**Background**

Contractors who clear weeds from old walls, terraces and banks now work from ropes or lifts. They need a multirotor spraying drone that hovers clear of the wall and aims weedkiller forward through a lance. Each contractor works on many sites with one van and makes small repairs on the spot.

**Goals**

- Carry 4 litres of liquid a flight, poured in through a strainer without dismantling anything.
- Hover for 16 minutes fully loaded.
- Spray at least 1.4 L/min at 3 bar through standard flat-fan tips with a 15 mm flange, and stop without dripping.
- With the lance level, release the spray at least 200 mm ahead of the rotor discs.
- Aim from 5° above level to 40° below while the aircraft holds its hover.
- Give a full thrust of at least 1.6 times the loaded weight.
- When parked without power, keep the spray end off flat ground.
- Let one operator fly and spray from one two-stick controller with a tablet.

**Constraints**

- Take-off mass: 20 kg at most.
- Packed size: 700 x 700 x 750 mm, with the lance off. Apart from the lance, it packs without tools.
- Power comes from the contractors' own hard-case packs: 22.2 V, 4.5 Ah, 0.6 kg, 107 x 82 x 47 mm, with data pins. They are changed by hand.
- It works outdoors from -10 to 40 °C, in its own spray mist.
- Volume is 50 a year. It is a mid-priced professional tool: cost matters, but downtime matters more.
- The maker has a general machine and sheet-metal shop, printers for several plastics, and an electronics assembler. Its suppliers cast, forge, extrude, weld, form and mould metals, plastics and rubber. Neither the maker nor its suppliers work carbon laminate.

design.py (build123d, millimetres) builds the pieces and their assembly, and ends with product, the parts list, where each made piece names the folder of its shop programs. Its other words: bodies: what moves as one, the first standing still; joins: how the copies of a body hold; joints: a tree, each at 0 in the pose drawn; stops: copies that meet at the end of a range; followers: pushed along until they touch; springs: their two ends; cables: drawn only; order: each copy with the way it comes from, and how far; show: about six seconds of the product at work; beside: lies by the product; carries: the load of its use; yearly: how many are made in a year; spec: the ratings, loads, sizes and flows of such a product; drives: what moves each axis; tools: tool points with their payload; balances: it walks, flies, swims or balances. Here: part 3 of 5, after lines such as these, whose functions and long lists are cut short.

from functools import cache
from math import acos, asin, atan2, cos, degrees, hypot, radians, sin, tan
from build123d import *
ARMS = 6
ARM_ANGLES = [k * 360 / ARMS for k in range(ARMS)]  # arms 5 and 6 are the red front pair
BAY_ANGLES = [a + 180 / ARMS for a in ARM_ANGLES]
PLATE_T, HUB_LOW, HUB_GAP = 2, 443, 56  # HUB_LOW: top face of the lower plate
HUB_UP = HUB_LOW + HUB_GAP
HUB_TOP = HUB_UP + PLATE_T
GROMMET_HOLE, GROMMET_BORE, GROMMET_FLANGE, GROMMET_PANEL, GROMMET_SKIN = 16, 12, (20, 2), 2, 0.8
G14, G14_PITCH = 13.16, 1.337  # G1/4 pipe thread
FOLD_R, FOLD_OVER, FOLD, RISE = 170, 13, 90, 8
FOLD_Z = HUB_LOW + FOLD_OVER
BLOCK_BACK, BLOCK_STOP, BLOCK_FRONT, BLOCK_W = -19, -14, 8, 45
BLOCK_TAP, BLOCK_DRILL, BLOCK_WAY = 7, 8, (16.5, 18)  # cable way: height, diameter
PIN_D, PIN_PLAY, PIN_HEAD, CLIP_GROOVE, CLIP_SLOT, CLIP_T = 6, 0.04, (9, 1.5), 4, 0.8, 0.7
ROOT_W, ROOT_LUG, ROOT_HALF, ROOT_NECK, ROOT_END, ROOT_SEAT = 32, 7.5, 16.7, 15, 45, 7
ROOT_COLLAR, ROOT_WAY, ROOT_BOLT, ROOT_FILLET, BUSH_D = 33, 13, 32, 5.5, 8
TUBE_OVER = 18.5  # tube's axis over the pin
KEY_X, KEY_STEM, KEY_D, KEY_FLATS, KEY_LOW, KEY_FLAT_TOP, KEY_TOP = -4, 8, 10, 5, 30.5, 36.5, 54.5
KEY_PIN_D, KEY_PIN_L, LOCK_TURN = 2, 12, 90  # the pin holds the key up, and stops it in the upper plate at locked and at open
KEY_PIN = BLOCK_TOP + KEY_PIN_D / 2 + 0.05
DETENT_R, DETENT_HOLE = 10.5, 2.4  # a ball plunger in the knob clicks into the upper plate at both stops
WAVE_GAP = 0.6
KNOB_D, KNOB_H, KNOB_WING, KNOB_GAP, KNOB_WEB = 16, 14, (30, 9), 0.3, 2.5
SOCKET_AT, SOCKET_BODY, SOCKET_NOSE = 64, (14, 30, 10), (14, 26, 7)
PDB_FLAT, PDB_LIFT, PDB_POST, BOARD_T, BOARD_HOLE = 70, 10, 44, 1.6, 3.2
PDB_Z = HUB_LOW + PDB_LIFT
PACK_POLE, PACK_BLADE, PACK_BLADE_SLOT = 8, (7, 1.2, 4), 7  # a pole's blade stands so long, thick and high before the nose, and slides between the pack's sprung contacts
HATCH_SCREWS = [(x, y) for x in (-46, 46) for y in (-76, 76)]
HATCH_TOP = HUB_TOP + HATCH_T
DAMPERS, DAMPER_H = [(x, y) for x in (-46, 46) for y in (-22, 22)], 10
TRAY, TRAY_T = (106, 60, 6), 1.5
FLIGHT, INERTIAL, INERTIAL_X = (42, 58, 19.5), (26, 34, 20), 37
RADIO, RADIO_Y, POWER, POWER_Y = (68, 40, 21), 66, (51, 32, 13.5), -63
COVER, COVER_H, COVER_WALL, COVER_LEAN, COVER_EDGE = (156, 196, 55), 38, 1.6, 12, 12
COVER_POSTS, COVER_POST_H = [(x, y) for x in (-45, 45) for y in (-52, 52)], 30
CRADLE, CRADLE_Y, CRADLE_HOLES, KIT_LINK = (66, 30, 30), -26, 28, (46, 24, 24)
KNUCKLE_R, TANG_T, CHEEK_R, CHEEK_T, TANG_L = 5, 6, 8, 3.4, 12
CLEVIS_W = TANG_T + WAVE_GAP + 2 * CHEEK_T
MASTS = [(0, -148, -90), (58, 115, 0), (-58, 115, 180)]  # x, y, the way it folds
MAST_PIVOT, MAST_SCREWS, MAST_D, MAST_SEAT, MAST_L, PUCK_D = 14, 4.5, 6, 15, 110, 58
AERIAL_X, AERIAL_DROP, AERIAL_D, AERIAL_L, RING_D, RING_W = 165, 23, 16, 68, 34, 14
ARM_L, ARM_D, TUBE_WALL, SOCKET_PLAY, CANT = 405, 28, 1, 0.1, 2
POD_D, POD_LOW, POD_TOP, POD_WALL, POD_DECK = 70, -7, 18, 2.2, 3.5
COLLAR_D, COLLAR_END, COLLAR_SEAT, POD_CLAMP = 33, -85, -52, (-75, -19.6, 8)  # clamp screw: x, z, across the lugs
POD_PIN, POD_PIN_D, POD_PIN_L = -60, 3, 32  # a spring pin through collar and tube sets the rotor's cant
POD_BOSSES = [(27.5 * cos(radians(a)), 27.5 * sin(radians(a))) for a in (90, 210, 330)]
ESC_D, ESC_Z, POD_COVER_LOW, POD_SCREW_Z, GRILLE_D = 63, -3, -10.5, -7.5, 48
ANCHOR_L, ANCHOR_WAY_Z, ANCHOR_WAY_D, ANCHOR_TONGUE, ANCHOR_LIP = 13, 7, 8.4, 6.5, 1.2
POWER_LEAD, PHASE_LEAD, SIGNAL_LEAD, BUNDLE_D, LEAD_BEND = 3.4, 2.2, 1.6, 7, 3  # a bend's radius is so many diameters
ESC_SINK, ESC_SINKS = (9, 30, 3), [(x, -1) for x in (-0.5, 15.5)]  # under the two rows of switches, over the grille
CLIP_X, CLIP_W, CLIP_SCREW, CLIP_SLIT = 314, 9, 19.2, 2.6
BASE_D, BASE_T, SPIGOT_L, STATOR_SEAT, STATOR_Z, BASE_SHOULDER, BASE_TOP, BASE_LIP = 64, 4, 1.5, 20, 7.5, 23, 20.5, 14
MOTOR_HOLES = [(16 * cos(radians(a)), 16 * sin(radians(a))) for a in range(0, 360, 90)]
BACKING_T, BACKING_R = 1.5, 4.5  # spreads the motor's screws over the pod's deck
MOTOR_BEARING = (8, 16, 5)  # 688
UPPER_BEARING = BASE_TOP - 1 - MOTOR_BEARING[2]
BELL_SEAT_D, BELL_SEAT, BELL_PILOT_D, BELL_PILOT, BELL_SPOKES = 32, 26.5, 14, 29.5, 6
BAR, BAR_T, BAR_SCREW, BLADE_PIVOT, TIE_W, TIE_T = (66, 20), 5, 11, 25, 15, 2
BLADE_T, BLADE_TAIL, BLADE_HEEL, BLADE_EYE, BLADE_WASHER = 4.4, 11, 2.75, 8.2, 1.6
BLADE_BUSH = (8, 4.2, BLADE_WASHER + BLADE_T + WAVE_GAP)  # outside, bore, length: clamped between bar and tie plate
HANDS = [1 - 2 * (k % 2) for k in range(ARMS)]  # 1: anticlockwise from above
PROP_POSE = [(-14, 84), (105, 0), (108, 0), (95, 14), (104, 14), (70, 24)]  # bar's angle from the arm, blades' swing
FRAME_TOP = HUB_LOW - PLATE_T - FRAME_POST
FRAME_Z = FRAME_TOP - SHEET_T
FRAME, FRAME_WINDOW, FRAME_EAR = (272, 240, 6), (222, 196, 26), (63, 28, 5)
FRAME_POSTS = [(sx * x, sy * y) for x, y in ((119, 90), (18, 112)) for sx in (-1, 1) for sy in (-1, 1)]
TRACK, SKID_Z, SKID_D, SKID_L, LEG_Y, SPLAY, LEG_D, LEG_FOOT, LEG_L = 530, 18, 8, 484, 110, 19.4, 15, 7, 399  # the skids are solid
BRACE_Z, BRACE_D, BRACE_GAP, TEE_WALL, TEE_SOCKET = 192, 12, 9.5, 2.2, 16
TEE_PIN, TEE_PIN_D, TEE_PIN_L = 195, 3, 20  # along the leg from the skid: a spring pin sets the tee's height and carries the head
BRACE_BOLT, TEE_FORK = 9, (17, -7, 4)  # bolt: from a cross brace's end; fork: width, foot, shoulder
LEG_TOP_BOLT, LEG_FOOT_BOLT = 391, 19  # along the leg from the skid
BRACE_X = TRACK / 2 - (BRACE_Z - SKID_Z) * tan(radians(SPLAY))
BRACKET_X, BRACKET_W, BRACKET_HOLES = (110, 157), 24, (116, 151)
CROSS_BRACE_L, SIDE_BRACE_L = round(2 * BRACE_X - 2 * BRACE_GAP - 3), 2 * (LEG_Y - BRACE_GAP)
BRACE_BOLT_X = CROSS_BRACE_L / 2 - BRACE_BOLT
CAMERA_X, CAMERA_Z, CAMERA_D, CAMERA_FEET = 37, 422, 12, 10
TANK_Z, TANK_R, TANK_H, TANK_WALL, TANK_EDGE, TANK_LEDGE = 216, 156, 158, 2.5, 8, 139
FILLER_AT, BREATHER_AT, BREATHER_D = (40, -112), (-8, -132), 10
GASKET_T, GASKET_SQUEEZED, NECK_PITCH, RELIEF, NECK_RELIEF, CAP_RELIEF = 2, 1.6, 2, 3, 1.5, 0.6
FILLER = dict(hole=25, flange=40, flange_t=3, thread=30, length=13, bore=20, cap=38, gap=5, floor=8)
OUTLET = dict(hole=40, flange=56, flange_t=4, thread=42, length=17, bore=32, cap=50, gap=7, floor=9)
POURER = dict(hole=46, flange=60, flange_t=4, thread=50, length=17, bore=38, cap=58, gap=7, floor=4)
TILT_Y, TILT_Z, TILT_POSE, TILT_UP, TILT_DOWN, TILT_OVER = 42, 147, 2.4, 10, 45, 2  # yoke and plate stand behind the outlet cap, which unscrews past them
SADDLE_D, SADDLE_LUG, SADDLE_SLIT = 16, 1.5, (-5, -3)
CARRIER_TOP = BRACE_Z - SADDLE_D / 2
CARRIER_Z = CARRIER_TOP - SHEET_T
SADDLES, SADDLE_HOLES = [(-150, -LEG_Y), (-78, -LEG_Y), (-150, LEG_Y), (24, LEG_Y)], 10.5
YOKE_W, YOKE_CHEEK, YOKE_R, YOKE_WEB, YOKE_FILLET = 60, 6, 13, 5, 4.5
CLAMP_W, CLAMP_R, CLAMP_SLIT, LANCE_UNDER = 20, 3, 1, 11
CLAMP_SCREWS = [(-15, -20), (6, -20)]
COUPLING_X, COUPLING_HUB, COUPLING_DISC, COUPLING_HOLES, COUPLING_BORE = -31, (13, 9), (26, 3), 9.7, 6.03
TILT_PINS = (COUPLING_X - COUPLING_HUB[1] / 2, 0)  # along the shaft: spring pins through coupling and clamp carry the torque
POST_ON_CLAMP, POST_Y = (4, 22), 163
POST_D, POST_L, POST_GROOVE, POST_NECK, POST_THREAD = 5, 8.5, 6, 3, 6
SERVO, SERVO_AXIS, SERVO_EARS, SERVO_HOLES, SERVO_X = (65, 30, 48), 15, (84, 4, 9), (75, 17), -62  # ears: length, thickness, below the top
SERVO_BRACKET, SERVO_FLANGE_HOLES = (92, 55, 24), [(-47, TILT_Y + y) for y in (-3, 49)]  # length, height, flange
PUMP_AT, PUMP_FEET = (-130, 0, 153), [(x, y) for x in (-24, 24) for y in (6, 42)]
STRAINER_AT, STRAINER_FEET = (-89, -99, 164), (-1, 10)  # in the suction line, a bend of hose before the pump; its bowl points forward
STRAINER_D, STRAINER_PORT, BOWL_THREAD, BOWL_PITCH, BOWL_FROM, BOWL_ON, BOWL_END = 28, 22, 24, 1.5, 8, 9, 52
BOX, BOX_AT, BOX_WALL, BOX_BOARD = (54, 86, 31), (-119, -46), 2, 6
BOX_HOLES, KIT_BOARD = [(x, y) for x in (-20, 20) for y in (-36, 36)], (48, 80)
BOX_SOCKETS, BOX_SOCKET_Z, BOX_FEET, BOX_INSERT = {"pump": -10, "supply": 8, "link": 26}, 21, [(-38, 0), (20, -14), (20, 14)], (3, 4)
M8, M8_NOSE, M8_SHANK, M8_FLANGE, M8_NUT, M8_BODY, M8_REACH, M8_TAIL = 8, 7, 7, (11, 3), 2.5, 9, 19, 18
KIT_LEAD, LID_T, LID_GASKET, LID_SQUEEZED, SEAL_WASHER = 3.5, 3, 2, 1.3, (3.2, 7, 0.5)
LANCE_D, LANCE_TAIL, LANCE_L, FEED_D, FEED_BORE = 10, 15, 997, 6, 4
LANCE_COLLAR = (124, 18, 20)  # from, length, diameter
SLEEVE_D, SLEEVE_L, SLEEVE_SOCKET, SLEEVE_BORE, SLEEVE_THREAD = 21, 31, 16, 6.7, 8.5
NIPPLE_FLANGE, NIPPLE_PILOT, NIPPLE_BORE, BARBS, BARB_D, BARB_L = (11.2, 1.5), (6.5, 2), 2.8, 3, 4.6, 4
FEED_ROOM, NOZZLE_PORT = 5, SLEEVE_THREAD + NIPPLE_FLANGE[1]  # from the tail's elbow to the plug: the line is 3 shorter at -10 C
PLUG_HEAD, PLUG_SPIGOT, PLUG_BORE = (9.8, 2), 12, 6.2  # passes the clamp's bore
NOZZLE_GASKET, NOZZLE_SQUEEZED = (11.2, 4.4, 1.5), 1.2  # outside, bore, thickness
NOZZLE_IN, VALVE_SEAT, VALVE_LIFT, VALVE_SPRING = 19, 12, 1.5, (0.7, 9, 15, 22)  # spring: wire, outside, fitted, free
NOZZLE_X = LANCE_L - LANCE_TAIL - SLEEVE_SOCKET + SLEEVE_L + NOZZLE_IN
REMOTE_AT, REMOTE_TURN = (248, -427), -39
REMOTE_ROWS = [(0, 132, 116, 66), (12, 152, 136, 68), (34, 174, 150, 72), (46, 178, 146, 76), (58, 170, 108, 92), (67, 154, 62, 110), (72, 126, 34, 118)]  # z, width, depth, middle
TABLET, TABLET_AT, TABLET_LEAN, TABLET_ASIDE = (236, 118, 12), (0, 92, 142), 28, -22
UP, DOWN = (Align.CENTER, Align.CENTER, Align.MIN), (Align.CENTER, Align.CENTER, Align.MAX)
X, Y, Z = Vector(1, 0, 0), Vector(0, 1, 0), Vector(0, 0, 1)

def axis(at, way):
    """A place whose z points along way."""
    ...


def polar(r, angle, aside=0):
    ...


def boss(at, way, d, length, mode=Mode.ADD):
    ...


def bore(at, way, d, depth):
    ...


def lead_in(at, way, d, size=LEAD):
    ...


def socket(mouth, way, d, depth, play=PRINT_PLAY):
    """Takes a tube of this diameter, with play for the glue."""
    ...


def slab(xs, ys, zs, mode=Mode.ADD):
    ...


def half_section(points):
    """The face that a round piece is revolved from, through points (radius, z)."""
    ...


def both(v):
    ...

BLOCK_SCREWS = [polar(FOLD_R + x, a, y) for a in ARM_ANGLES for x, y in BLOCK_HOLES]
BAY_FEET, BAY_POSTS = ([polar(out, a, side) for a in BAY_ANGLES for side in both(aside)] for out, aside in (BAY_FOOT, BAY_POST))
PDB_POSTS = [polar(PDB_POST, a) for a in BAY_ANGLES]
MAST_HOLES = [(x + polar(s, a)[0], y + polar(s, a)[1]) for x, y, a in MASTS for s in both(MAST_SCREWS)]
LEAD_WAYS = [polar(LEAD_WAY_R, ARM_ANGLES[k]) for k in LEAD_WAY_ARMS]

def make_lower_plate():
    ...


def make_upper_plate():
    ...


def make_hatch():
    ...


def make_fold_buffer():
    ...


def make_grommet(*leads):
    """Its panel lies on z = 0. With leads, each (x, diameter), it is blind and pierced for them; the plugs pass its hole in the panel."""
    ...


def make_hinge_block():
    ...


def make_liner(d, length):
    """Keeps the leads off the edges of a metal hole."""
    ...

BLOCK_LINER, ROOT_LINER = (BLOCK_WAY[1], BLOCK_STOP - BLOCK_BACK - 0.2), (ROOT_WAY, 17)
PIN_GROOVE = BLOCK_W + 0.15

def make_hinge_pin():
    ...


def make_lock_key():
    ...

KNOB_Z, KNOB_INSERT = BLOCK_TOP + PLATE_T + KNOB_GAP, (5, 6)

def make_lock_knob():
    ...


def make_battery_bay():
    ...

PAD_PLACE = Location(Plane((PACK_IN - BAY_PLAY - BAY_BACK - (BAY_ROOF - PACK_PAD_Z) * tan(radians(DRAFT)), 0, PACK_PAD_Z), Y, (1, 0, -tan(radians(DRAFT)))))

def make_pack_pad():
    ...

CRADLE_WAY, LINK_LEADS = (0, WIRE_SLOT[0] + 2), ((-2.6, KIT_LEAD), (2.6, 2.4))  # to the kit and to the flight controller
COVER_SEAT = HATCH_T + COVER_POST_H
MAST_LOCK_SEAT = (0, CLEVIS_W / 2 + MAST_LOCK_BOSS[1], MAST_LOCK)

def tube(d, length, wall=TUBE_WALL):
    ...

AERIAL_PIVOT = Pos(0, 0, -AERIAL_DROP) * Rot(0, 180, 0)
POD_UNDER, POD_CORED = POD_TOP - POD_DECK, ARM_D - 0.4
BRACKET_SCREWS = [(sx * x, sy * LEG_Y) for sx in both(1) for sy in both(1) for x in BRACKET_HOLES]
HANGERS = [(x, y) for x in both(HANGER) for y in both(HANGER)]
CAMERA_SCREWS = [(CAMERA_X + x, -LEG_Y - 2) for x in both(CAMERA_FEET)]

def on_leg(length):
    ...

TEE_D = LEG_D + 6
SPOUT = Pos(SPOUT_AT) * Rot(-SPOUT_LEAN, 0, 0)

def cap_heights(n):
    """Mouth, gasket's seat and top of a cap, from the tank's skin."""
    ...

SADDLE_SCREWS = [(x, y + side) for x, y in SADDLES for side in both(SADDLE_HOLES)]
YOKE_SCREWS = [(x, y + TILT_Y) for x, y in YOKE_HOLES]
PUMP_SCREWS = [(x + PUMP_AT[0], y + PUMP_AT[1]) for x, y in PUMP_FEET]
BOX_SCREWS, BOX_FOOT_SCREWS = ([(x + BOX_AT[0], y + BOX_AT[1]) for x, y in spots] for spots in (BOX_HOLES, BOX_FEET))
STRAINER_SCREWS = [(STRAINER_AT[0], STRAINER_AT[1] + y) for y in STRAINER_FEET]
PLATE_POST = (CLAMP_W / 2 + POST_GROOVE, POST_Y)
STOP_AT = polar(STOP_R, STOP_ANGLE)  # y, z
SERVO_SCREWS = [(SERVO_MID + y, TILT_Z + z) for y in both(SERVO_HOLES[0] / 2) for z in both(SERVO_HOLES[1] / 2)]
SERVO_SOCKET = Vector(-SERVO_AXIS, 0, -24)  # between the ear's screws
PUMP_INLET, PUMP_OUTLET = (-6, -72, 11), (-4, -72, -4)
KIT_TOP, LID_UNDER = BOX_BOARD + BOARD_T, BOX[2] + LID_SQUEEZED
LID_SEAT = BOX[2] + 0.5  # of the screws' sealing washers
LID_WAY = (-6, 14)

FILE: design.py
@cache
def make_kit_board():
    with BuildPart() as board:
        with BuildSketch():
            Rectangle(*KIT_BOARD)
            with Locations(*BOX_HOLES):
                Circle(BOARD_HOLE / 2, mode=Mode.SUBTRACT)
        extrude(amount=BOARD_T)
    return board.part


# ======== Lance and nozzle: z points forward, and y of the nozzle's pieces up ========

TAIL_FITTING = dict(tube=FEED_D, body=12.8, axis=0, reach=21, insert=17, orifice=FEED_BORE)  # a union elbow, sized as the outlet's below
FEED_TAIL = PLUG_HEAD[1] + FEED_ROOM + TAIL_FITTING["insert"]
FEED_L = FEED_TAIL + LANCE_L - SLEEVE_SOCKET + SLEEVE_L + SLEEVE_THREAD - NIPPLE_PILOT[1]


@cache
def make_lance():
    return tube(LANCE_D, LANCE_L)


@cache
def make_feed_line():
    """As fitted: the nipple's barbs have widened its end."""
    start, swell = FEED_L - BARBS * BARB_L, (BARB_D - FEED_BORE - 0.06) / 2
    inside, outside = ([(r, 0), (r, start - 2), (r + swell, start), (r + swell, FEED_L)] for r in (FEED_BORE / 2, FEED_D / 2))
    with BuildPart() as line:
        revolve(half_section(inside + outside[::-1]), Axis.Z)
    return line.part


@cache
def make_hose_nipple():
    """Its flange seats on z = 0."""
    (flange, thick), (pilot, deep), r = NIPPLE_FLANGE, NIPPLE_PILOT, NIPPLE_BORE / 2
    barbs = [(d / 2, -deep - (k + along) * BARB_L) for k in range(BARBS) for d, along in ((FEED_BORE, 0), (FEED_BORE, 0.2), (BARB_D, 0.2), (BARB_D, 0.4))]
    with BuildPart() as nipple:
        revolve(half_section([(r, thick), (flange / 2, thick), (flange / 2, 0), (pilot / 2, 0), (pilot / 2, -deep), *barbs,
                              (r + 0.4, -deep - BARBS * BARB_L), (r, -deep - BARBS * BARB_L)]), Axis.Z)
        with BuildSketch(Plane.XY.offset(thick)):  # centres the gasket
            Circle(NOZZLE_GASKET[1] / 2)
            Circle(r, mode=Mode.SUBTRACT)
        extrude(amount=NOZZLE_SQUEEZED - 0.3)
    return nipple.part


@cache
def make_lance_collar():
    _, length, d = LANCE_COLLAR
    with BuildPart() as collar:
        Cylinder(d / 2, length, align=UP)
        fillet(collar.edges().filter_by(GeomType.CIRCLE), 3)
        socket((0, 0, length), -Z, LANCE_D, length)
    return collar.part


PLUG_R = LANCE_D / 2 - TUBE_WALL - 0.05
TAIL_PLUG = [(PLUG_HEAD[0] / 2 - 0.5, -PLUG_HEAD[1]), (PLUG_HEAD[0] / 2, 0.5 - PLUG_HEAD[1]), (PLUG_HEAD[0] / 2, 0), (PLUG_R, 0),
             (PLUG_R, PLUG_SPIGOT - 0.3), (PLUG_R - 0.3, PLUG_SPIGOT)]


@cache
def make_tail_plug():
    with BuildPart() as plug:
        revolve(half_section([(0, -PLUG_HEAD[1]), *TAIL_PLUG, (0, PLUG_SPIGOT)]), Axis.Z)
        bore((0, 0, PLUG_SPIGOT), -Z, PLUG_BORE, PLUG_SPIGOT + PLUG_HEAD[1])
        lead_in((0, 0, -PLUG_HEAD[1]), Z, PLUG_BORE)
    return plug.part


SLEEVE = [(SLEEVE_D / 2 - 3, 0), (SLEEVE_D / 2, 4), (SLEEVE_D / 2, SLEEVE_L - 1), (SLEEVE_D / 2 - 1, SLEEVE_L), (G14 / 2, SLEEVE_L),
          (G14 / 2, SLEEVE_L + SLEEVE_THREAD - 1), (G14 / 2 - 1, SLEEVE_L + SLEEVE_THREAD)]
SLEEVE_RELIEF = (11, 2.5)
SLEEVE_RING = (20, 25, 2)  # the groove behind its front rim: diameter, from, width


@cache
def make_nozzle_sleeve():
    with BuildPart() as sleeve:
        revolve(half_section([(0, 0), *SLEEVE, (0, SLEEVE_L + SLEEVE_THREAD)]), Axis.Z)
        with BuildSketch(Plane.XY.offset(SLEEVE_L)):  # run-out of the G1/4 thread
            Circle(SLEEVE_D)
            Circle(SLEEVE_RELIEF[0] / 2, mode=Mode.SUBTRACT)
        extrude(amount=SLEEVE_RELIEF[1], mode=Mode.SUBTRACT)
        with BuildSketch(Plane.XY.offset(SLEEVE_RING[1])):
            Circle(SLEEVE_D)
            Circle(SLEEVE_RING[0] / 2, mode=Mode.SUBTRACT)
        extrude(amount=SLEEVE_RING[2], mode=Mode.SUBTRACT)
        bore((0, 0, 0), Z, LANCE_D + SOCKET_PLAY, SLEEVE_SOCKET)
        bore((0, 0, 0), Z, SLEEVE_BORE, SLEEVE_L + SLEEVE_THREAD)
        lead_in((0, 0, SLEEVE_L + SLEEVE_THREAD), -Z, SLEEVE_BORE)
    return sleeve.part


VALVE_D, VALVE_T, VALVE_TOP, VALVE_THREAD = 20, 4, 22, 24
CAP_Z, BODY_END, TIP_Z = 16.2, 25, 41
CAP_THREAD, CAP_PITCH, TIP_FLANGE, TIP_D = 17.46, 25.4 / 16, (15, 2), 13  # 11/16-16 UN nozzle thread: its core of 15.75 passes the standard tip's flange


@cache
def make_nozzle_body():
    with BuildPart() as body:
        boss((0, 0, -NOZZLE_IN), Z, 17, NOZZLE_IN)
        with Locations((0, 0, -NOZZLE_IN)), PolarLocations(8.5, 4):  # ribs along the inlet
            Box(2, 2.4, NOZZLE_IN, align=UP)
        boss((0, 0, 0), Z, 19, CAP_Z - 1)
        boss((0, 0, 0), Z, CAP_THREAD, BODY_END)
        boss((0, -5, 0), Y, VALVE_THREAD, VALVE_TOP + 5)
        bore((0, 0, -NOZZLE_IN), Z, G14, NOZZLE_PORT + NOZZLE_SQUEEZED)  # G1/4
        bore((0, VALVE_SEAT - 3, 0), Y, VALVE_D, VALVE_TOP)
        boss((0, VALVE_SEAT - 3, 0), Y, 7, 3)  # the seat
        bore((0, 0, -NOZZLE_IN), Z, 4, NOZZLE_IN - 4)
        bore((0, -2, -5.4), Y, 3.4, VALVE_SEAT)
        bore((0, -2, 0), Y, 4.4, VALVE_SEAT + 2)
        bore((0, 0, 0), Z, 4, BODY_END)
    return body.part


@cache
def make_valve_diaphragm():
    with BuildPart() as valve:
        boss((0, VALVE_SEAT, 0), Y, VALVE_D, VALVE_T)
        boss((0, VALVE_SEAT + VALVE_T, 0), Y, 6, VALVE_SPRING[2] - VALVE_LIFT)  # meets the cap at full lift
    return valve.part


@cache
def make_valve_spring():
    wire, outside, fitted, _ = VALVE_SPRING
    return tube(outside, fitted, wire)


@cache
def make_valve_cap():
    seat, r = VALVE_SEAT + VALVE_T + VALVE_SPRING[2], VALVE_THREAD / 2
    with BuildPart() as cap:
        with BuildSketch():
            Polygon((r, 10), (15, 10), (15.5, 27), (14, 31), (8, 37), (0, 37), (0, seat), (8, seat), (VALVE_D / 2, VALVE_TOP), (r, VALVE_TOP), align=None)
        revolve(axis=Axis.Y)
        for k in range(8):  # grip ribs
            x, z = polar(14.8, 45 * k + 22.5)
            boss((x, 11, z), Y, 3, 16)
        bore((5.8, 37, 0), -Y, 1.5, 7)  # vent
    return cap.part


@cache
def make_nozzle_cap():
    r = CAP_THREAD / 2
    with BuildPart() as cap:
        revolve(half_section([(r, CAP_Z), (13.5, CAP_Z), (14.5, CAP_Z + 1), (14.5, 27), (12, 28), (9.5, 38), (TIP_D / 2 + 0.1, 38),
                              (TIP_D / 2 + 0.1, BODY_END + TIP_FLANGE[1]), (r, BODY_END + TIP_FLANGE[1])]), Axis.Z)
        with PolarLocations(10.6, 4, 20), Locations((0, 0, 31)):
            Box(3.6, 2.4, 8)
    return cap.part


@cache
def make_nozzle_tip():
    r, flange, seat = TIP_D / 2, TIP_FLANGE[0] / 2, BODY_END + TIP_FLANGE[1]
    with BuildPart() as tip:
        revolve(half_section([(2, BODY_END), (flange, BODY_END), (flange, seat), (r, seat), (r, TIP_Z - 1), (r - 1, TIP_Z), (0.9, TIP_Z), (0.9, TIP_Z - 4), (2, TIP_Z - 6)]), Axis.Z)
        slab(both(0.9), both(5), (TIP_Z - 1.5, TIP_Z), Mode.SUBTRACT)
    return tip.part


# ======== Hand controller and tablet ========

STICKS, REMOTE_AERIALS, HOLDER_FOOT = [(x, 88, 62) for x in both(44)], [(x, 134, 62) for x in both(34)], (0, 118, REMOTE_ROWS[-1][0])
TABLET_PLACE = Pos(TABLET_AT) * Rot(90 - TABLET_LEAN, 0, 0)  # x across, y up the screen, z out of it
MOTOR_STOP, MOTOR_STOP_WELL = (0, 62, 56), 22  # the stop switch stands in a well between the sticks


@cache
def make_controller():
    with BuildPart() as body:
        for z, width, depth, middle in REMOTE_ROWS:
            with BuildSketch(Plane.XY.offset(z)), Locations((0, middle)):
                RectangleRounded(width, depth, min(34, 0.42 * depth))
        loft()
        for x, y, z in STICKS:
            bore((x, y, z), Z, 44, 20)
        for x, y, z in REMOTE_AERIALS:
            bore((x, y, z), Z, 12, 20)
        bore(MOTOR_STOP, Z, MOTOR_STOP_WELL, 20)
        with BuildSketch(Plane.XY.offset(REMOTE_ROWS[3][0])), Locations((0, REMOTE_ROWS[3][3])):  # seam between the shells
            Rectangle(2 * REMOTE_ROWS[3][1], 2 * REMOTE_ROWS[3][2])
            RectangleRounded(REMOTE_ROWS[3][1] - 3, REMOTE_ROWS[3][2] - 3, 33, mode=Mode.SUBTRACT)
        extrude(amount=-0.8, mode=Mode.SUBTRACT)
        for x in both(22):  # power and return buttons
            boss((x, 46, 50), (0, -0.5, 1), 15, 10.5)
    return body.part


@cache
def make_stick():
    with BuildPart() as stick:
        revolve(half_section([(0, 0), (17, 0), (13, 4), (2.5, 7), (2.5, 13), (4.5, 14), (4.5, 22), (0, 23)]), Axis.Z)
    return stick.part


@cache
def make_stop_switch():
    """Stops all motors. A sprung flap, drawn shut, guards its lever."""
    with BuildPart() as switch:
        slab(both(6), both(8), (0, 13))
        slab(both(4), (-9, 6), (2, 11), Mode.SUBTRACT)
        boss((0, 0, 1), (0, -0.3, 1), 4, 8.5)
    return switch.part


@cache
def make_controller_aerial():
    with BuildPart() as aerial:
        Cylinder(6, 20, align=UP)
        with BuildSketch(Plane.XY.offset(20)):
            SlotOverall(17, 8)
        extrude(amount=80)
    return aerial.part


@cache
def make_tablet_holder():
    width, height, thick = TABLET
    with BuildPart() as holder:
        boss(HOLDER_FOOT, Z, 18, 6)
        boss(Vector(HOLDER_FOOT) + Z * 2, (0, -0.16, 1), 9, 60)
        with BuildSketch(Plane(TABLET_PLACE).offset(-thick - 8)), Locations((0, height / 2 - 5)):
            RectangleRounded(68, height + 26, 4)
        extrude(amount=thick + 11)
        with Locations(TABLET_PLACE * Pos(0, height / 2, 0)):
            Box(width, height, 2 * thick, mode=Mode.SUBTRACT)
    return holder.part


SCREEN = (186, 102, 1)


@cache
def make_tablet():
    width, height, thick = TABLET
    with BuildPart() as tablet:
        with BuildSketch(Plane.XY.offset(-thick)), Locations((0, height / 2)):
            RectangleRounded(width - 5, height, 12)
            with GridLocations(width - 30, height - 26, 2, 2):
                RectangleRounded(30, 29, 11)  # corner bumpers
        extrude(amount=thick)
        with Locations((3, height / 2, 0)):
            Box(SCREEN[0] + 2, SCREEN[1] + 2, SCREEN[2], align=DOWN, mode=Mode.SUBTRACT)
        for y in (-24, 0, 24):
            with BuildSketch(), Locations((14 - width / 2, height / 2 + y)):
                SlotOverall(19, 7, rotation=90)
            extrude(amount=1)
        bore((width / 2 - 14, height / 2 + 22, 0), -Z, 4, 0.6)  # camera
        with BuildSketch(), Locations((0, height / 2)):  # seam of the rubber case
            RectangleRounded(width - 15, height - 7, 8)
            RectangleRounded(width - 16.6, height - 8.6, 7.2, mode=Mode.SUBTRACT)
        extrude(amount=-0.6, mode=Mode.SUBTRACT)
    return tablet.part


@cache
def make_screen():
    with BuildPart() as screen, Locations((3, TABLET[1] / 2, 0)):
        Box(*SCREEN, align=DOWN)
    return screen.part


# ======== Standard parts ========

HEADS = {"ISO7380": {3: (5.7, 1.65, 2), 4: (7.6, 2.2, 2.5), 5: (9.5, 2.75, 3)}, "ISO4762": {3: (5.5, 3, 2.5)}}  # diameter, height, key
NUTS = {"ISO4032": {4: (7, 3.2)}, "ISO10511": {3: (5.5, 4), 4: (7, 5)}}


def hex_socket(z, across, depth):
    extrude(Pos(0, 0, z) * Face(Wire.make_polygon([polar(across / 2 / cos(radians(30)), a) for a in range(0, 360, 60)])), -depth, mode=Mode.SUBTRACT)


@cache
def make_screw(norm, d, length):
    head, height, key = HEADS[norm][d]
    crown = [(head / 2, 0.3 * height), (0.38 * head, 0.8 * height), (0.24 * head, height)] if norm == "ISO7380" else [(head / 2, height - 0.3), (head / 2 - 0.3, height)]
    with BuildPart() as screw:
        revolve(half_section([(0, -length), (d / 2 - 0.35, -length), (d / 2, 0.35 - length), (d / 2, 0), (head / 2, 0), *crown, (0, height)]), Axis.Z)
        hex_socket(height, key, 0.6 * height)
    return screw.part


@cache
def make_tapping_screw(length):
    with BuildPart() as screw:
        revolve(half_section([(0, -length), (0.3, -length), (1.45, 2.3 - length), (1.45, 0), (2.75, 0), (2.75, 1.4), (1.8, 2.4), (0, 2.4)]), Axis.Z)
        with PolarLocations(0, 2, 0, 180), Locations((0, 0, 2.4)):
            Box(3, 0.7, 1.3, align=DOWN, mode=Mode.SUBTRACT)
    return screw.part


@cache
def make_nut(norm, d):
    across, height = NUTS[norm][d]
    with BuildPart() as nut:
        with BuildSketch():
            RegularPolygon(across / 2, 6, major_radius=False)
        extrude(amount=0.8 * d)
        Cylinder(across / 2 - 0.2, height, align=UP)
        bore((0, 0, 0), Z, d, height)
    return nut.part


@cache
def make_flange_nut():
    with BuildPart() as nut:
        with BuildSketch():
            RegularPolygon(3.5, 6, major_radius=False)
        extrude(amount=4.6)
        revolve(half_section([(0, 0), (5, 0), (5, 0.8), (3.4, 1.5), (0, 1.5)]), Axis.Z)
        bore((0, 0, 0), Z, 4, 4.6)
    return nut.part


@cache
def make_washer(hole, outside, thick):
    return tube(outside, thick, (outside - hole) / 2)


@cache
def make_insert(d, length):
    with BuildPart() as insert:
        Cylinder(d / 2 + 0.5, length, align=DOWN)
        Cylinder(d / 2, length, align=DOWN, mode=Mode.SUBTRACT)
    return insert.part


@cache
def make_dowel(d, length):
    with BuildPart() as pin:
        Cylinder(d / 2, length, align=UP)
        chamfer(pin.edges().filter_by(GeomType.CIRCLE), 0.1 * d)
    return pin.part


@cache
def make_spring_pin(d, length):
    """ISO 8752, at the size of its hole; its middle is the origin."""
    wall = 0.2 * d
    with BuildPart() as pin:
        Cylinder(d / 2, length)
        chamfer(pin.edges().filter_by(GeomType.CIRCLE), wall, wall / 2)
        Cylinder(d / 2 - wall, length, mode=Mode.SUBTRACT)
        with Locations((0, d / 2, 0)):
            Box(0.12 * d, d, length, mode=Mode.SUBTRACT)
    return pin.part


PLUNGER_D, PLUNGER_L, PLUNGER_BALL, PLUNGER_STROKE, PLUNGER_SLOT, PLUNGER_GAP = 5, 12, 3, 0.9, (0.8, 0.9), 0.15  # gap: from its nose to the plate
BALL_SINK = PLUNGER_BALL / 2 * (1 - cos(asin(DETENT_HOLE / PLUNGER_BALL)))  # into a detent hole


@cache
def make_plunger_body():
    r = PLUNGER_BALL / 2
    lip = 0.12 * r
    mouth = (r * r - (r - PLUNGER_STROKE - lip) ** 2) ** 0.5 + 0.02
    with BuildPart() as body:
        Cylinder(PLUNGER_D / 2, PLUNGER_L, align=DOWN)
        chamfer(body.edges().filter_by(GeomType.CIRCLE), 0.08 * PLUNGER_D)
        bore((0, 0, 0), -Z, 2 * mouth, lip)  # rolled in, keeps the ball
        bore((0, 0, -lip), -Z, PLUNGER_BALL + 0.1, 0.6 * PLUNGER_L)
        slab(both(PLUNGER_D), both(PLUNGER_SLOT[0] / 2), (-PLUNGER_L, PLUNGER_SLOT[1] - PLUNGER_L), Mode.SUBTRACT)
    return body.part


@cache
def make_plunger_ball():
    with BuildPart() as ball:
        with Locations((0, 0, PLUNGER_STROKE - PLUNGER_BALL / 2)):
            Sphere(PLUNGER_BALL / 2)
    return ball.part


THUMB_HEAD, THUMB_DISC, THUMB_H, THUMB_COLLAR, THUMB_KNURL = 12, 2.5, 7.5, 6, 34


@cache
def make_thumb_screw(d, length):
    with BuildPart() as screw:
        boss((0, 0, THUMB_H), -Z, THUMB_HEAD, THUMB_DISC)
        chamfer(screw.edges().filter_by(GeomType.CIRCLE), 0.3)
        with Locations((0, 0, THUMB_H - THUMB_DISC / 2)), PolarLocations(THUMB_HEAD / 2, THUMB_KNURL):
            Box(0.6, 0.6, THUMB_DISC, rotation=(0, 0, 45), mode=Mode.SUBTRACT)
        Cylinder(THUMB_COLLAR / 2, THUMB_H - THUMB_DISC, align=UP)
        Cylinder(d / 2, length, align=DOWN)
        chamfer(screw.faces().sort_by(Axis.Z)[0].edges(), 0.3)
    return screw.part


# A swivelling push-in elbow. axis: the tube's over the seat; reach: to the collar's end; insert: how far the tube goes in
OUTLET_FITTING = dict(tube=8, thread=G14, length=7, across=16, hexagon=5.5, body=15, axis=15.5, reach=23.5, insert=18.5, orifice=5.6)
ELBOW_COLLAR = 2.5

def make_elbow_stud(f):
    with BuildPart() as stud:
        with BuildSketch():
            RegularPolygon(f["across"] / 2, 6, major_radius=False)
        extrude(amount=f["hexagon"])
        Cylinder(f["thread"] / 2, f["length"], align=DOWN)
        chamfer(stud.faces().sort_by(Axis.Z)[0].edges(), 0.5)
        Cylinder(f["orifice"] / 2 + 1, f["hexagon"] + 4, align=UP)  # the body swivels on this
        Cylinder(f["orifice"] / 2, 80, mode=Mode.SUBTRACT)
    return stud.part


def make_elbow_body(f):
    corner, seat, mouth = Z * f["axis"], Z * f["hexagon"], Vector(f["reach"] - ELBOW_COLLAR, 0, f["axis"])
    with BuildPart() as body:
        boss(corner, -Z, f["body"], f["axis"] - f["hexagon"] - 0.1)
        with Locations(Location(corner, (0, 90, 0))):
            Cylinder(f["body"] / 2, mouth.X, align=UP)
            Sphere(f["body"] / 2)
        chamfer(body.faces().sort_by(Axis.X)[-1].edges(), 0.6)
        bore(seat, Z, f["orifice"] + 2.1, 4.1)
        bore(seat, Z, f["orifice"], f["axis"] - f["hexagon"])
        with Locations(Location(corner, (0, 90, 0))):
            Cylinder(f["orifice"] / 2, f["reach"], align=UP, mode=Mode.SUBTRACT)
        bore(mouth, -X, f["tube"] + 0.2, f["insert"] - ELBOW_COLLAR)
        bore(mouth, -X, f["tube"] + 2, 6)  # room for the collar's sleeve
    return body.part


def make_union_elbow(f):
    """Its ports point along x and -z. Behind each collar's sleeve its seal and teeth lie on the tube."""
    mouth = f["reach"] - ELBOW_COLLAR
    with BuildPart() as body:
        Sphere(f["body"] / 2 + 0.2)
        for way in (X, -Z):
            boss((0, 0, 0), way, f["body"], mouth)
        Sphere(f["orifice"] / 2 + 0.2, mode=Mode.SUBTRACT)
        for way in (X, -Z):
            bore((0, 0, 0), way, f["orifice"], mouth)
            bore(way * mouth, -way, f["tube"], f["insert"] - ELBOW_COLLAR)
            bore(way * mouth, -way, f["tube"] + 2, 6)
    return body.part


def make_elbow_collar(f):
    end = Vector(f["reach"], 0, f["axis"])
    with BuildPart() as collar:
        boss(end, -X, f["tube"] + 1.9, ELBOW_COLLAR + 4.5)
        boss(end, -X, f["tube"] + 4, ELBOW_COLLAR - 1.1)
        chamfer(collar.faces().sort_by(Axis.X)[-1].outer_wire().edges(), 0.3)
        bore(end, -X, f["tube"] + 0.2, f["insert"])
    return collar.part


STRAP_W, STRAP_T, TIE_HEAD = 2.5, 1, (5, 4.7, 3.6)  # a cable tie; its head: along the strap, across it, high


@cache
def make_cable_tie():
    r = BUNDLE_D / 2
    with BuildPart() as tie:
        with Locations((-r - STRAP_T / 2, 0, -r - TIE_HEAD[2] / 2)):
            Box(*TIE_HEAD)
            fillet(tie.edges().filter_by(Axis.Z), STRAP_T)
            fillet(tie.faces().sort_by(Axis.Z)[0].edges(), STRAP_T / 3)
            Box(STRAP_T * 2, STRAP_W + 0.6, TIE_HEAD[2], mode=Mode.SUBTRACT)  # the slot for the tail
            Box(STRAP_T, STRAP_W, TIE_HEAD[2])  # the tail, cut flush
        with BuildSketch(Plane.XZ):  # the strap leaves the head sideways and comes back down into it
            Circle(r + STRAP_T)
            Rectangle(r + STRAP_T, r + STRAP_T, align=Align.MAX)
            Circle(r, mode=Mode.SUBTRACT)
            Rectangle(r, r, align=Align.MAX, mode=Mode.SUBTRACT)
        extrude(amount=STRAP_W / 2, both=True)
    return tie.part


ROD_L = 75


@cache
def make_rod():
    with BuildPart() as rod:
        Cylinder(2, ROD_L, align=DOWN)
    return rod.part


@cache
def make_standoff(length):
    with BuildPart() as post:
        with BuildSketch():
            RegularPolygon(2.75, 6, major_radius=False)
        extrude(amount=length)
        bore((0, 0, 0), Z, 3, min(8, length / 2))
        bore((0, 0, length), -Z, 3, min(8, length / 2))
    return post.part


@cache
def make_e_clip():
    with BuildPart() as clip:
        with BuildSketch():
            Circle(4.5)
            Circle(CLIP_GROOVE / 2, mode=Mode.SUBTRACT)
            Rectangle(5, 3.3, align=(Align.MIN, Align.CENTER), mode=Mode.SUBTRACT)
        extrude(amount=CLIP_T)
    return clip.part


@cache
def make_bush():
    with BuildPart() as bush:
        revolve(half_section([(3, -7), (3.8, -7), (4, -6.4), (4, 0), (6, 0), (6, 1), (3.5, 1), (3, 0.5)]), Axis.Z)
    return bush.part


@cache
def make_inner_ring(size):
    hole, outside, width = size
    return tube(hole + (outside - hole) / 3, width, (outside - hole) / 6)


@cache
def make_outer_ring(size, flange=0):
    hole, outside, width = size
    with BuildPart() as ring:
        Cylinder(outside / 2, width, align=UP)
        if flange:
            Cylinder(flange / 2, 1, align=UP)
        bore((0, 0, 0), Z, hole + (outside - hole) / 3 + 0.1, width)
        for z, way in ((0, Z), (width, -Z)):  # the shields lie under the rings' faces
            bore((0, 0, z), way, outside - (outside - hole) / 4, 0.3)
    return ring.part


# ======== Places ========

FLIP = Rot(180, 0, 0)
EACH = range(ARMS)
SIDE_ARMS, RED_ARMS = (0, 3), (4, 5)
HINGES = [Rot(0, 0, a) * Pos(FOLD_R, 0, FOLD_Z) for a in ARM_ANGLES]
ROOTS = [hinge * Rot(0, -RISE, 0) for hinge in HINGES]
TUBES = [root * Pos(0, 0, TUBE_OVER) for root in ROOTS]
PODS = [arm * Pos(ARM_L, 0, 0) * Rot(CANT * hand, 0, 0) for arm, hand in zip(TUBES, HANDS)]
MOTORS = [pod * Pos(0, 0, POD_TOP) for pod in PODS]
ROTORS = [motor * Rot(0, 0, angle) for motor, (angle, _) in zip(MOTORS, PROP_POSE)]
PIVOTS = [rotor * Rot(0, 0, a) * Pos(BLADE_PIVOT, 0, BELL_SEAT + BAR_T) for rotor in ROTORS for a in (0, 180)]
SWINGS = [swing * side for _, swing in PROP_POSE for side in (1, -1)]
BLADES = [pivot * Pos(0, 0, BLADE_WASHER + BLADE_T / 2) * Rot(0, 0, swing) for pivot, swing in zip(PIVOTS, SWINGS)]
BAYS = [Rot(0, 0, a) * Pos(0, 0, HUB_LOW) for a in BAY_ANGLES]
MAST_PINS = [Pos(x, y, HUB_TOP + MAST_PIVOT) * Rot(0, 0, a) for x, y, a in MASTS]
AERIAL_RINGS = [TUBES[k] * Pos(AERIAL_X, 0, 0) for k in SIDE_ARMS]
AERIAL_PINS = [ring * AERIAL_PIVOT for ring in AERIAL_RINGS]
CLIPS = [TUBES[k] * Pos(CLIP_X, 0, 0) for k in SIDE_ARMS]
SIDES = [Rot(0, 0, 0), Rot(0, 0, 180)]  # right, left
CORNERS = [side * Pos(0, y, 0) for side in SIDES for y in both(LEG_Y)]
LEGS = [corner * Pos(on_leg(0)) * Rot(0, -SPLAY, 0) for corner in CORNERS]
TANK = Pos(0, 0, TANK_Z)
FILLER_PLACE, OUTLET_PLACE = TANK * Pos(*FILLER_AT, TANK_H), TANK * Rot(0, 180, 0)
TILT = Pos(0, TILT_Y, TILT_Z)
TILTED = TILT * Rot(TILT_POSE, 0, 0)
LANCE = TILTED * Pos(0, 0, -LANCE_UNDER) * Rot(90, 0, 0)
NOZZLE = LANCE * Pos(0, 0, NOZZLE_X)
TAIL = LANCE * Pos(0, 0, -LANCE_TAIL - PLUG_HEAD[1] - FEED_ROOM - TAIL_FITTING["reach"]) * Rot(0, 180, 0)
OUTLET_STUD = OUTLET_PLACE * Pos(0, 0, cap_heights(OUTLET)[2]) * Rot(0, 0, -90)
OUTLET_SWIVEL = OUTLET_STUD * Pos(0, 0, -0.1) * Rot(0, 0, 28)  # toward the strainer
STRAINER = Pos(STRAINER_AT)
TAP = STRAINER * Location(Plane((0, -BOWL_END, 0), -X, -Y)) * Rot(0, 0, 180)
POSTS = [TILTED * axis((CLAMP_W / 2, *POST_ON_CLAMP), X), axis((*PLATE_POST, CARRIER_Z), -Z)]
HOOKS = [(post * Pos(0, 0, POST_GROOVE)).position for post in POSTS]
SPRING_WAY = (HOOKS[1] - HOOKS[0]).normalized()
SPRING_L = round((HOOKS[1] - HOOKS[0]).length + POST_NECK, 1)  # the hooks bear on the far sides of the posts' necks
KNOBS = [hinge * Pos(KEY_X, 0, KNOB_Z) for hinge in HINGES]
SERVO_PLACE = Location(Plane((SERVO_X, TILT_Y, TILT_Z), Y, X))
PUMP, KIT = Pos(PUMP_AT), Pos(*BOX_AT, CARRIER_TOP)
PANEL = {name: KIT * Location(Plane((-BOX[0] / 2, y, BOX_SOCKET_Z), -Z, -X)) for name, y in BOX_SOCKETS.items()}
PLUGS = {name: place * Pos(0, 0, M8_FLANGE[1]) for name, place in PANEL.items()}
CAMERA = Pos(CAMERA_X, -FRAME[1] / 2, CAMERA_Z)
TRAY_Z = HATCH_TOP + DAMPER_H
COVER_TOP = HUB_TOP + COVER_H
REMOTE = Pos(*REMOTE_AT, 0) * Rot(0, 0, REMOTE_TURN)
LEDGE_Z, TANK_TOP, WASHER_T = TANK_Z + TANK_LEDGE, TANK_Z + TANK_H, 1


def upright(points, z):
    return [Pos(x, y, z) for x, y in points]


def inverted(points, z):
    return [Pos(x, y, z) * FLIP for x, y in points]


def on(frames, *places):
    return [frame * place for frame in frames for place in places]


AT = {
    "Lower plate": [Pos(0, 0, HUB_LOW - PLATE_T)],
    "Plate grommet": upright(LEAD_WAYS, HUB_LOW - PLATE_T),
    "Fold buffer": on(HINGES, Pos(0, 0, -FOLD_OVER)),
    "Upper plate": [Pos(0, 0, HUB_UP)],
    "Hatch": [Pos(0, 0, HUB_TOP)],
    "Hatch screw": upright(HATCH_SCREWS, HATCH_TOP),
    "Hinge block": HINGES,
    "Lower block screw": inverted(BLOCK_SCREWS, HUB_LOW - PLATE_T),
    "Upper block screw": upright(BLOCK_SCREWS, HUB_TOP),
    "Block liner": on(HINGES, axis((BLOCK_BACK, 0, BLOCK_WAY[0]), -X)),
    "Hinge pin": on(HINGES, axis((0, BLOCK_W / 2, 0), Y)),
    "Pin clip": on(HINGES, Location(Plane((0, BLOCK_W / 2 - PIN_GROOVE - 0.05, 0), -X, -Y))),
    "Lock key": on(HINGES, Pos(KEY_X, 0, 0)),
    "Key pin": on(HINGES, axis((KEY_X, -KEY_PIN_L / 2, KEY_PIN), Y)),
    "Lock knob": KNOBS,
    "Knob insert": on(KNOBS, Pos(-DETENT_R, 0, 0) * FLIP),
    "Ball plunger body": on(KNOBS, Pos(-DETENT_R, 0, PLUNGER_GAP - KNOB_GAP) * FLIP),
    "Ball plunger ball": on(KNOBS, Pos(-DETENT_R, 0, PLUNGER_STROKE - BALL_SINK - KNOB_GAP) * FLIP),
    "Knob screw": on(HINGES, Pos(KEY_X, 0, KEY_TOP + KNOB_WEB)),
    "Battery bay": BAYS,
    "Pack pad": on(BAYS, PAD_PLACE),
    "Lower bay screw": inverted(BAY_FEET, HUB_LOW - PLATE_T),
    "Upper bay screw": upright(BAY_POSTS, HUB_TOP),
    "Battery pack": BAYS,
    "Pack socket": on(BAYS, Pos(SOCKET_AT, 0, PDB_LIFT + BOARD_T)),
    "Pack contact": on(BAYS, *[Pos(SOCKET_AT, y, PDB_LIFT + BOARD_T) for y in both(PACK_POLE)]),
    "Power board": [Pos(0, 0, PDB_Z)],
    "Board standoff": upright(PDB_POSTS, HUB_LOW),
    "Lower board screw": inverted(PDB_POSTS, HUB_LOW - PLATE_T),
    "Upper board screw": upright(PDB_POSTS, PDB_Z + BOARD_T),
    "Damper": upright(DAMPERS, HATCH_TOP),
    "Lower damper screw": inverted(DAMPERS, HUB_TOP),
    "Upper damper screw": upright(DAMPERS, TRAY_Z + TRAY_T),
    "Avionics tray": [Pos(0, 0, TRAY_Z)],
    "Flight controller": [Pos(0, 0, TRAY_Z + TRAY_T)],
    "Inertial unit": upright([(x, 0) for x in both(INERTIAL_X)], TRAY_Z + TRAY_T),
    "Link radio": [Pos(0, RADIO_Y, HATCH_TOP)],
    "Power module": [Pos(0, POWER_Y, HATCH_TOP)],
    "Cover standoff": upright(COVER_POSTS, HATCH_TOP),
    "Cover standoff screw": inverted(COVER_POSTS, HUB_TOP),
    "Top cover": [Pos(0, 0, HUB_TOP)],
    "Cover grommet": [Pos(*CRADLE_WAY, COVER_TOP - GROMMET_PANEL)],
    "Cover screw": upright(COVER_POSTS, HUB_TOP + COVER_SEAT + 3),
    "Radio cradle": [Pos(0, CRADLE_Y, COVER_TOP)],
    "Cradle screw": inverted([(x, CRADLE_Y) for x in both(CRADLE_HOLES)], COVER_TOP - COVER_WALL),
    "Kit interface": [Pos(0, CRADLE_Y, COVER_TOP + 3)],
    "Mast foot": MAST_PINS,
    "Mast foot screw": inverted(MAST_HOLES, HUB_UP),
    "Mast insert": on(MAST_PINS, axis(MAST_LOCK_SEAT, Y)),
    "Mast thumb screw": on(MAST_PINS, axis(MAST_LOCK_SEAT, Y)),
    "Mast knuckle": MAST_PINS,
    "Mast": on(MAST_PINS, Pos(0, 0, MAST_SEAT)),
    "Satellite puck": upright([m[:2] for m in MASTS], HUB_TOP + MAST_PIVOT + MAST_SEAT + MAST_L),
    "Knuckle wave spring": on(MAST_PINS + AERIAL_PINS, axis((0, CHEEK_T - CLEVIS_W / 2, 0), Y)),
    "Knuckle bolt": on(MAST_PINS + AERIAL_PINS, axis((0, CLEVIS_W / 2, 0), Y)),
    "Knuckle nut": on(MAST_PINS + AERIAL_PINS, axis((0, -CLEVIS_W / 2, 0), -Y)),
    "Aerial mount": AERIAL_RINGS,
    "Link aerial": AERIAL_PINS,
    "Nozzle clip": CLIPS,
    "Clip insert": on(CLIPS, axis((0, -6, CLIP_SCREW), -Y)),
    "Clip screw": on(CLIPS, axis((0, 6, CLIP_SCREW), Y)),
    "Arm root": ROOTS,
    "Hinge bush": on(ROOTS, *[axis(Y * side * ROOT_W / 2, Y * side) for side in both(1)]),
    "Root liner": on(TUBES, Location(Plane((ROOT_SEAT, 0, 0), Y, X))),
    "Lead anchor": PODS,
    "Cable tie": on(PODS, Pos(COLLAR_SEAT + TIE_HEAD[1] / 2, 0, ANCHOR_WAY_Z) * Rot(0, 0, 90)),  # its head bears on the anchor
    "Anticlockwise arm tube": [arm * Pos(ROOT_SEAT, 0, 0) for arm, hand in zip(TUBES, HANDS) if hand > 0],
    "Clockwise arm tube": [arm * Pos(ROOT_SEAT, 0, 0) for arm, hand in zip(TUBES, HANDS) if hand < 0],
    "Root bolt": on(TUBES, axis((ROOT_BOLT, ROOT_W / 2, 0), Y)),
    "Root nut": on(TUBES, axis((ROOT_BOLT, -ROOT_W / 2, 0), -Y)),
    "Black pod": PODS[:RED_ARMS[0]],
    "Red pod": PODS[RED_ARMS[0]:],
    "Black pod cover": PODS[:RED_ARMS[0]],
    "Red pod cover": PODS[RED_ARMS[0]:],
    "Pod lens": PODS,
    "Pod pin": on(PODS, axis((POD_PIN, 0, 0), Y)),
    "Pod clamp nut": on(PODS, Location(Plane((POD_CLAMP[0], -POD_CLAMP[2] / 2, POD_CLAMP[1]), Z, -Y))),
    "Pod clamp screw": on(PODS, axis((POD_CLAMP[0], POD_CLAMP[2] / 2, POD_CLAMP[1]), Y)),
    "Speed controller": on(PODS, Pos(0, 0, ESC_Z)),
    "Heat sink": on(PODS, *upright(ESC_SINKS, ESC_Z)),
    "Pod cover screw": on(PODS, *inverted(POD_BOSSES, POD_SCREW_Z)),
    "Motor backing plate": on(PODS, Pos(0, 0, POD_UNDER - BACKING_T)),
    "Motor screw, thread lock": on(MOTORS, *inverted(MOTOR_HOLES, -POD_DECK - BACKING_T)),
    "Motor base": MOTORS,
    "Motor stator": MOTORS,
    "Motor windings": MOTORS,
    "Motor bearing outer ring": on(MOTORS, Pos(0, 0, -SPIGOT_L), Pos(0, 0, UPPER_BEARING)),
    "Motor bearing inner ring": on(MOTORS, Pos(0, 0, -SPIGOT_L), Pos(0, 0, UPPER_BEARING)),
    "Bearing spacer": on(ROTORS, Pos(0, 0, MOTOR_BEARING[2] - SPIGOT_L)),
    "Bell spacer": on(ROTORS, Pos(0, 0, UPPER_BEARING + MOTOR_BEARING[2])),
    "Motor bell": ROTORS,
    "Magnet ring": ROTORS,
    "Motor shaft": ROTORS,
    "Shaft screw, thread lock": on(ROTORS, Pos(0, 0, -SPIGOT_L) * FLIP),
    "Hub bar": on(ROTORS, Pos(0, 0, BELL_SEAT)),
    "Hub screw, thread lock": on(ROTORS, *upright([(x, 0) for x in both(BAR_SCREW)], BELL_SEAT + BAR_T)),
    "Blade bush": PIVOTS,
    "Blade washer": PIVOTS,
    "Anticlockwise blade": [blade for i, blade in enumerate(BLADES) if HANDS[i // 2] > 0],
    "Clockwise blade": [blade for i, blade in enumerate(BLADES) if HANDS[i // 2] < 0],
    "Blade wave spring": on(PIVOTS, Pos(0, 0, BLADE_WASHER + BLADE_T + WAVE_GAP - 0.5)),
    "Tie plate": on(ROTORS, Pos(0, 0, BELL_SEAT + BAR_T + BLADE_BUSH[2])),
    "Blade screw, thread lock": on(PIVOTS, Pos(0, 0, BLADE_BUSH[2] + TIE_T)),
    "Top frame": [Pos(0, 0, FRAME_Z)],
    "Frame standoff": upright(FRAME_POSTS, FRAME_TOP),
    "Lower frame screw": inverted(FRAME_POSTS, FRAME_Z),
    "Upper frame screw": upright(FRAME_POSTS, HUB_LOW),
    "Leg bracket": on(CORNERS, Pos(0, 0, FRAME_Z)),
    "Bracket insert": upright(BRACKET_SCREWS, FRAME_Z),
    "Bracket screw": upright(BRACKET_SCREWS, FRAME_TOP),
    "Leg": LEGS,
    "Leg top bolt": [leg * axis((0, side * BRACKET_W / 2, LEG_TOP_BOLT), Y * side) for leg, side in zip(LEGS, both(1) * 2)],
    "Leg top nut": [leg * axis((0, -side * BRACKET_W / 2, LEG_TOP_BOLT), Y * -side) for leg, side in zip(LEGS, both(1) * 2)],
    "Leg foot bolt": on(LEGS, axis((TEE_D / 2 - 0.6, 0, LEG_FOOT_BOLT), X)),
    "Leg foot nut": on(LEGS, axis((0.6 - TEE_D / 2, 0, LEG_FOOT_BOLT), -X)),
    "Right-hand brace tee": on(SIDES, Pos(BRACE_X, -LEG_Y, BRACE_Z)),
    "Left-hand brace tee": on(SIDES, Pos(BRACE_X, LEG_Y, BRACE_Z)),
    "Tee pin": on(LEGS, axis((0, 0, TEE_PIN), Y)),
    "Cross brace": upright([(0, y) for y in both(LEG_Y)], BRACE_Z),
    "Brace bolt": on(SIDES, *[axis((BRACE_BOLT_X, side * (LEG_Y + TEE_FORK[0] / 2), BRACE_Z), Y * side) for side in both(1)]),
    "Brace nut": on(SIDES, *[axis((BRACE_BOLT_X, side * (LEG_Y - TEE_FORK[0] / 2), BRACE_Z), Y * -side) for side in both(1)]),
    "Side brace": on(SIDES, axis((BRACE_X, -SIDE_BRACE_L / 2, BRACE_Z), Y)),
    "Skid tee": LEGS,
    "Skid": on(SIDES, axis((TRACK / 2, -SKID_L / 2, SKID_Z), Y)),
    "Skid pad": on(SIDES, Pos(on_leg(0))),
    "Foot": on(SIDES, *[Location(Plane((TRACK / 2, side * SKID_L / 2, SKID_Z), X * -side, Y * side)) for side in both(1)]),
    "Camera mount": [CAMERA],
    "Aiming camera": [CAMERA * axis((0, 2, 0.8), -Y)],
    "Camera screw": upright(CAMERA_SCREWS, FRAME_TOP + 3),
    "Tank": [TANK],
    "Hanger rod": upright(HANGERS, FRAME_TOP + 6),
    "Hanger top nut": upright(HANGERS, FRAME_TOP),
    "Hanger lock nut": inverted(HANGERS, FRAME_Z),
    "Hanger flange nut": upright(HANGERS, TANK_TOP),
    "Hanger washer": inverted(HANGERS, LEDGE_Z),
    "Hanger bottom nut": inverted(HANGERS, LEDGE_Z - WASHER_T),
    "Filler neck": [FILLER_PLACE],
    "Filler gasket": [FILLER_PLACE * Pos(0, 0, FILLER["length"] + (GASKET_SQUEEZED - GASKET_T) / 2)],
    "Filler cap": [FILLER_PLACE],
    "Pouring neck": [TANK * SPOUT],
    "Pouring basket": [TANK * SPOUT * Pos(0, 0, POURER["length"])],
    "Pouring gasket": [TANK * SPOUT * Pos(0, 0, POURER["length"] + (GASKET_SQUEEZED - GASKET_T) / 2)],
    "Pouring cap": [TANK * SPOUT],
    "Outlet neck": [OUTLET_PLACE],
    "Outlet gasket": [OUTLET_PLACE * Pos(0, 0, OUTLET["length"] + (GASKET_SQUEEZED - GASKET_T) / 2)],
    "Outlet cap": [OUTLET_PLACE],
    "Outlet elbow stud": [OUTLET_STUD],
    "Outlet elbow body": [OUTLET_SWIVEL],
    "Outlet elbow collar": [OUTLET_SWIVEL],
    "Breather": [TANK * Pos(*BREATHER_AT, TANK_H)],
    "Carrier plate": [Pos(0, 0, CARRIER_Z)],
    "Saddle": upright(SADDLES, BRACE_Z),
    "Saddle insert": upright(SADDLE_SCREWS, BRACE_Z + SADDLE_LUG),
    "Saddle screw": inverted(SADDLE_SCREWS, CARRIER_Z),
    "Guard fork": [Pos(0, -LEG_Y, BRACE_Z)],
    "Yoke": [TILT],
    "Yoke screw": upright(YOKE_SCREWS, CARRIER_TOP),
    "Stop pin": [TILT * axis((-YOKE_W / 2, *STOP_AT), X)],
    "Tilt bearing outer ring": [TILT * axis(X * side * (YOKE_W / 2 - YOKE_CHEEK - 1), X * side) for side in both(1)],
    "Tilt bearing inner ring": [TILT * axis(X * side * (YOKE_W / 2 - YOKE_CHEEK - 1), X * side) for side in both(1)],
    "Tilt spacer": [TILT * axis(X * side * (CLAMP_W / 2 + 0.05), X * side) for side in both(1)],
    "Tilt shaft": [TILTED],
    "Lance clamp": [TILTED],
    "Tilt pin": [TILTED * axis((x, 0, 0), Y) for x in TILT_PINS],
    "Lance clamp screw": [TILTED * axis((CLAMP_W / 2, y, z), X) for y, z in CLAMP_SCREWS],
    "Spring post": POSTS,
    "Balance spring": [axis(HOOKS[0] - SPRING_WAY * POST_NECK / 2, SPRING_WAY)],
    "Coupling": [TILTED * Pos(COUPLING_X, 0, 0)],
    "Coupling screw": [TILTED * axis((COUPLING_X - COUPLING_HUB[1], 0, z), X) for z in both(COUPLING_HOLES)],
    "Servo bracket": [Pos()],
    "Servo bracket screw": upright(SERVO_FLANGE_HOLES, CARRIER_TOP),
    "Servo case": [SERVO_PLACE],
    "Servo output": [SERVO_PLACE * Rot(0, 0, TILT_POSE)],
    "Servo screw": [axis((SERVO_X - SERVO_EARS[1], y, z), -X) for y, z in SERVO_SCREWS],
    "Pump body": [PUMP],
    "Pump rotor": [PUMP],
    "Pump outlet collet": [PUMP * axis(PUMP_OUTLET, -Y)],
    "Suction collet": [PUMP * axis(PUMP_INLET, -Y)] + [STRAINER * axis(X * side * STRAINER_PORT, X * side) for side in both(1)],
    "Pump screw": upright(PUMP_SCREWS, CARRIER_TOP),
    "Strainer head": [STRAINER],
    "Strainer screen": [STRAINER],
    "Strainer bowl": [STRAINER],
    "Strainer screw": upright(STRAINER_SCREWS, CARRIER_TOP),
    "Drain tap body": [TAP],
    "Drain tap plug": [TAP],
    "Kit box": [KIT],
    "Box insert": on([KIT], *upright(BOX_HOLES, BOX_BOARD), *inverted(BOX_FEET, 0)),
    "Box foot screw": inverted(BOX_FOOT_SCREWS, CARRIER_Z),
    "Pump socket": [PANEL["pump"]],
    "Supply socket": [PANEL["supply"]],
    "Link socket": [PANEL["link"]],
    "Socket nut": on(PANEL.values(), Pos(0, 0, -BOX_WALL) * FLIP),
    "Pump plug": [PLUGS["pump"]],
    "Supply plug": [PLUGS["supply"]],
    "Link plug": [PLUGS["link"]],
    "Servo plug": [SERVO_PLACE * axis(SERVO_SOCKET, -X)],
    "Box grommet": [KIT * Pos(*LID_WAY, LID_UNDER + LID_T - GROMMET_PANEL)],
    "Kit board": [KIT * Pos(0, 0, BOX_BOARD)],
    "Lid gasket": [KIT * Pos(0, 0, BOX[2] + (LID_SQUEEZED - LID_GASKET) / 2)],
    "Kit box lid": [KIT],
    "Sealing washer": upright(BOX_SCREWS, CARRIER_TOP + LID_SEAT),
    "Kit box screw": upright(BOX_SCREWS, CARRIER_TOP + LID_SEAT + SEAL_WASHER[2]),
    "Lance": [LANCE * Pos(0, 0, -LANCE_TAIL)],
    "Feed line": [LANCE * Pos(0, 0, -LANCE_TAIL - FEED_TAIL)],
    "Hose nipple": [NOZZLE * Pos(0, 0, SLEEVE_THREAD - NOZZLE_IN)],
    "Tail plug": [LANCE * Pos(0, 0, -LANCE_TAIL)],
    "Tail elbow body": [TAIL],
    "Tail elbow collar": [TAIL, TAIL * Rot(0, 90, 0)],
    "Lance collar": [LANCE * Pos(0, 0, LANCE_COLLAR[0])],
    "Nozzle sleeve": [NOZZLE * Pos(0, 0, -NOZZLE_IN - SLEEVE_L)],
    "Nozzle gasket": [NOZZLE * Pos(0, 0, NOZZLE_PORT - NOZZLE_IN + (NOZZLE_SQUEEZED - NOZZLE_GASKET[2]) / 2)],
    "Nozzle body": [NOZZLE],
    "Valve diaphragm": [NOZZLE],
    "Valve spring": [NOZZLE * axis(Y * (VALVE_SEAT + VALVE_T), Y)],
    "Valve cap": [NOZZLE],
    "Nozzle cap": [NOZZLE],
    "Nozzle tip": [NOZZLE],
    "Hand controller": [REMOTE],
    "Control stick": [REMOTE * Pos(at) for at in STICKS],
    "Stop switch": [REMOTE * Pos(MOTOR_STOP)],
    "Controller aerial": [REMOTE * Pos(at) for at in REMOTE_AERIALS],
    "Tablet holder": [REMOTE],
    "Tablet": [REMOTE * TABLET_PLACE * Pos(TABLET_ASIDE, 0, 0)],
    "Tablet screen": [REMOTE * TABLET_PLACE * Pos(TABLET_ASIDE, 0, 0)],
}


if __name__ == "__main__":
    assembly = Compound(children=[
        *[place * make_lower_plate() for place in AT["Lower plate"]],  # Lower plate
        *[place * make_grommet() for place in AT["Plate grommet"]],  # Plate grommet
        *[place * make_fold_buffer() for place in AT["Fold buffer"]],  # Fold buffer
        *[place * make_upper_plate() for place in AT["Upper plate"]],  # Upper plate
        *[place * make_hatch() for place in AT["Hatch"]],  # Hatch
        *[place * make_screw("ISO7380", 3, 6) for place in AT["Hatch screw"]],  # Hatch screw
        *[place * make_hinge_block() for place in AT["Hinge block"]],  # Hinge block
        *[place * make_screw("ISO7380", 3, 8) for place in AT["Lower block screw"]],  # Lower block screw
        *[place * make_screw("ISO7380", 3, 8) for place in AT["Upper block screw"]],  # Upper block screw
        *[place * make_liner(*BLOCK_LINER) for place in AT["Block liner"]],  # Block liner
        *[place * make_hinge_pin() for place in AT["Hinge pin"]],  # Hinge pin
        *[place * make_e_clip() for place in AT["Pin clip"]],  # Pin clip
        *[place * make_lock_key() for place in AT["Lock key"]],  # Lock key
        *[place * make_dowel(KEY_PIN_D, KEY_PIN_L) for place in AT["Key pin"]],  # Key pin
        *[place * make_lock_knob() for place in AT["Lock knob"]],  # Lock knob
        *[place * make_insert(*KNOB_INSERT) for place in AT["Knob insert"]],  # Knob insert
        *[place * make_plunger_body() for place in AT["Ball plunger body"]],  # Ball plunger body
        *[place * make_plunger_ball() for place in AT["Ball plunger ball"]],  # Ball plunger ball
        *[place * make_screw("ISO7380", 3, 8) for place in AT["Knob screw"]],  # Knob screw
        *[place * make_battery_bay() for place in AT["Battery bay"]],  # Battery bay
        *[place * make_pack_pad() for place in AT["Pack pad"]],  # Pack pad
        *[place * make_tapping_screw(9.5) for place in AT["Lower bay screw"]],  # Lower bay screw
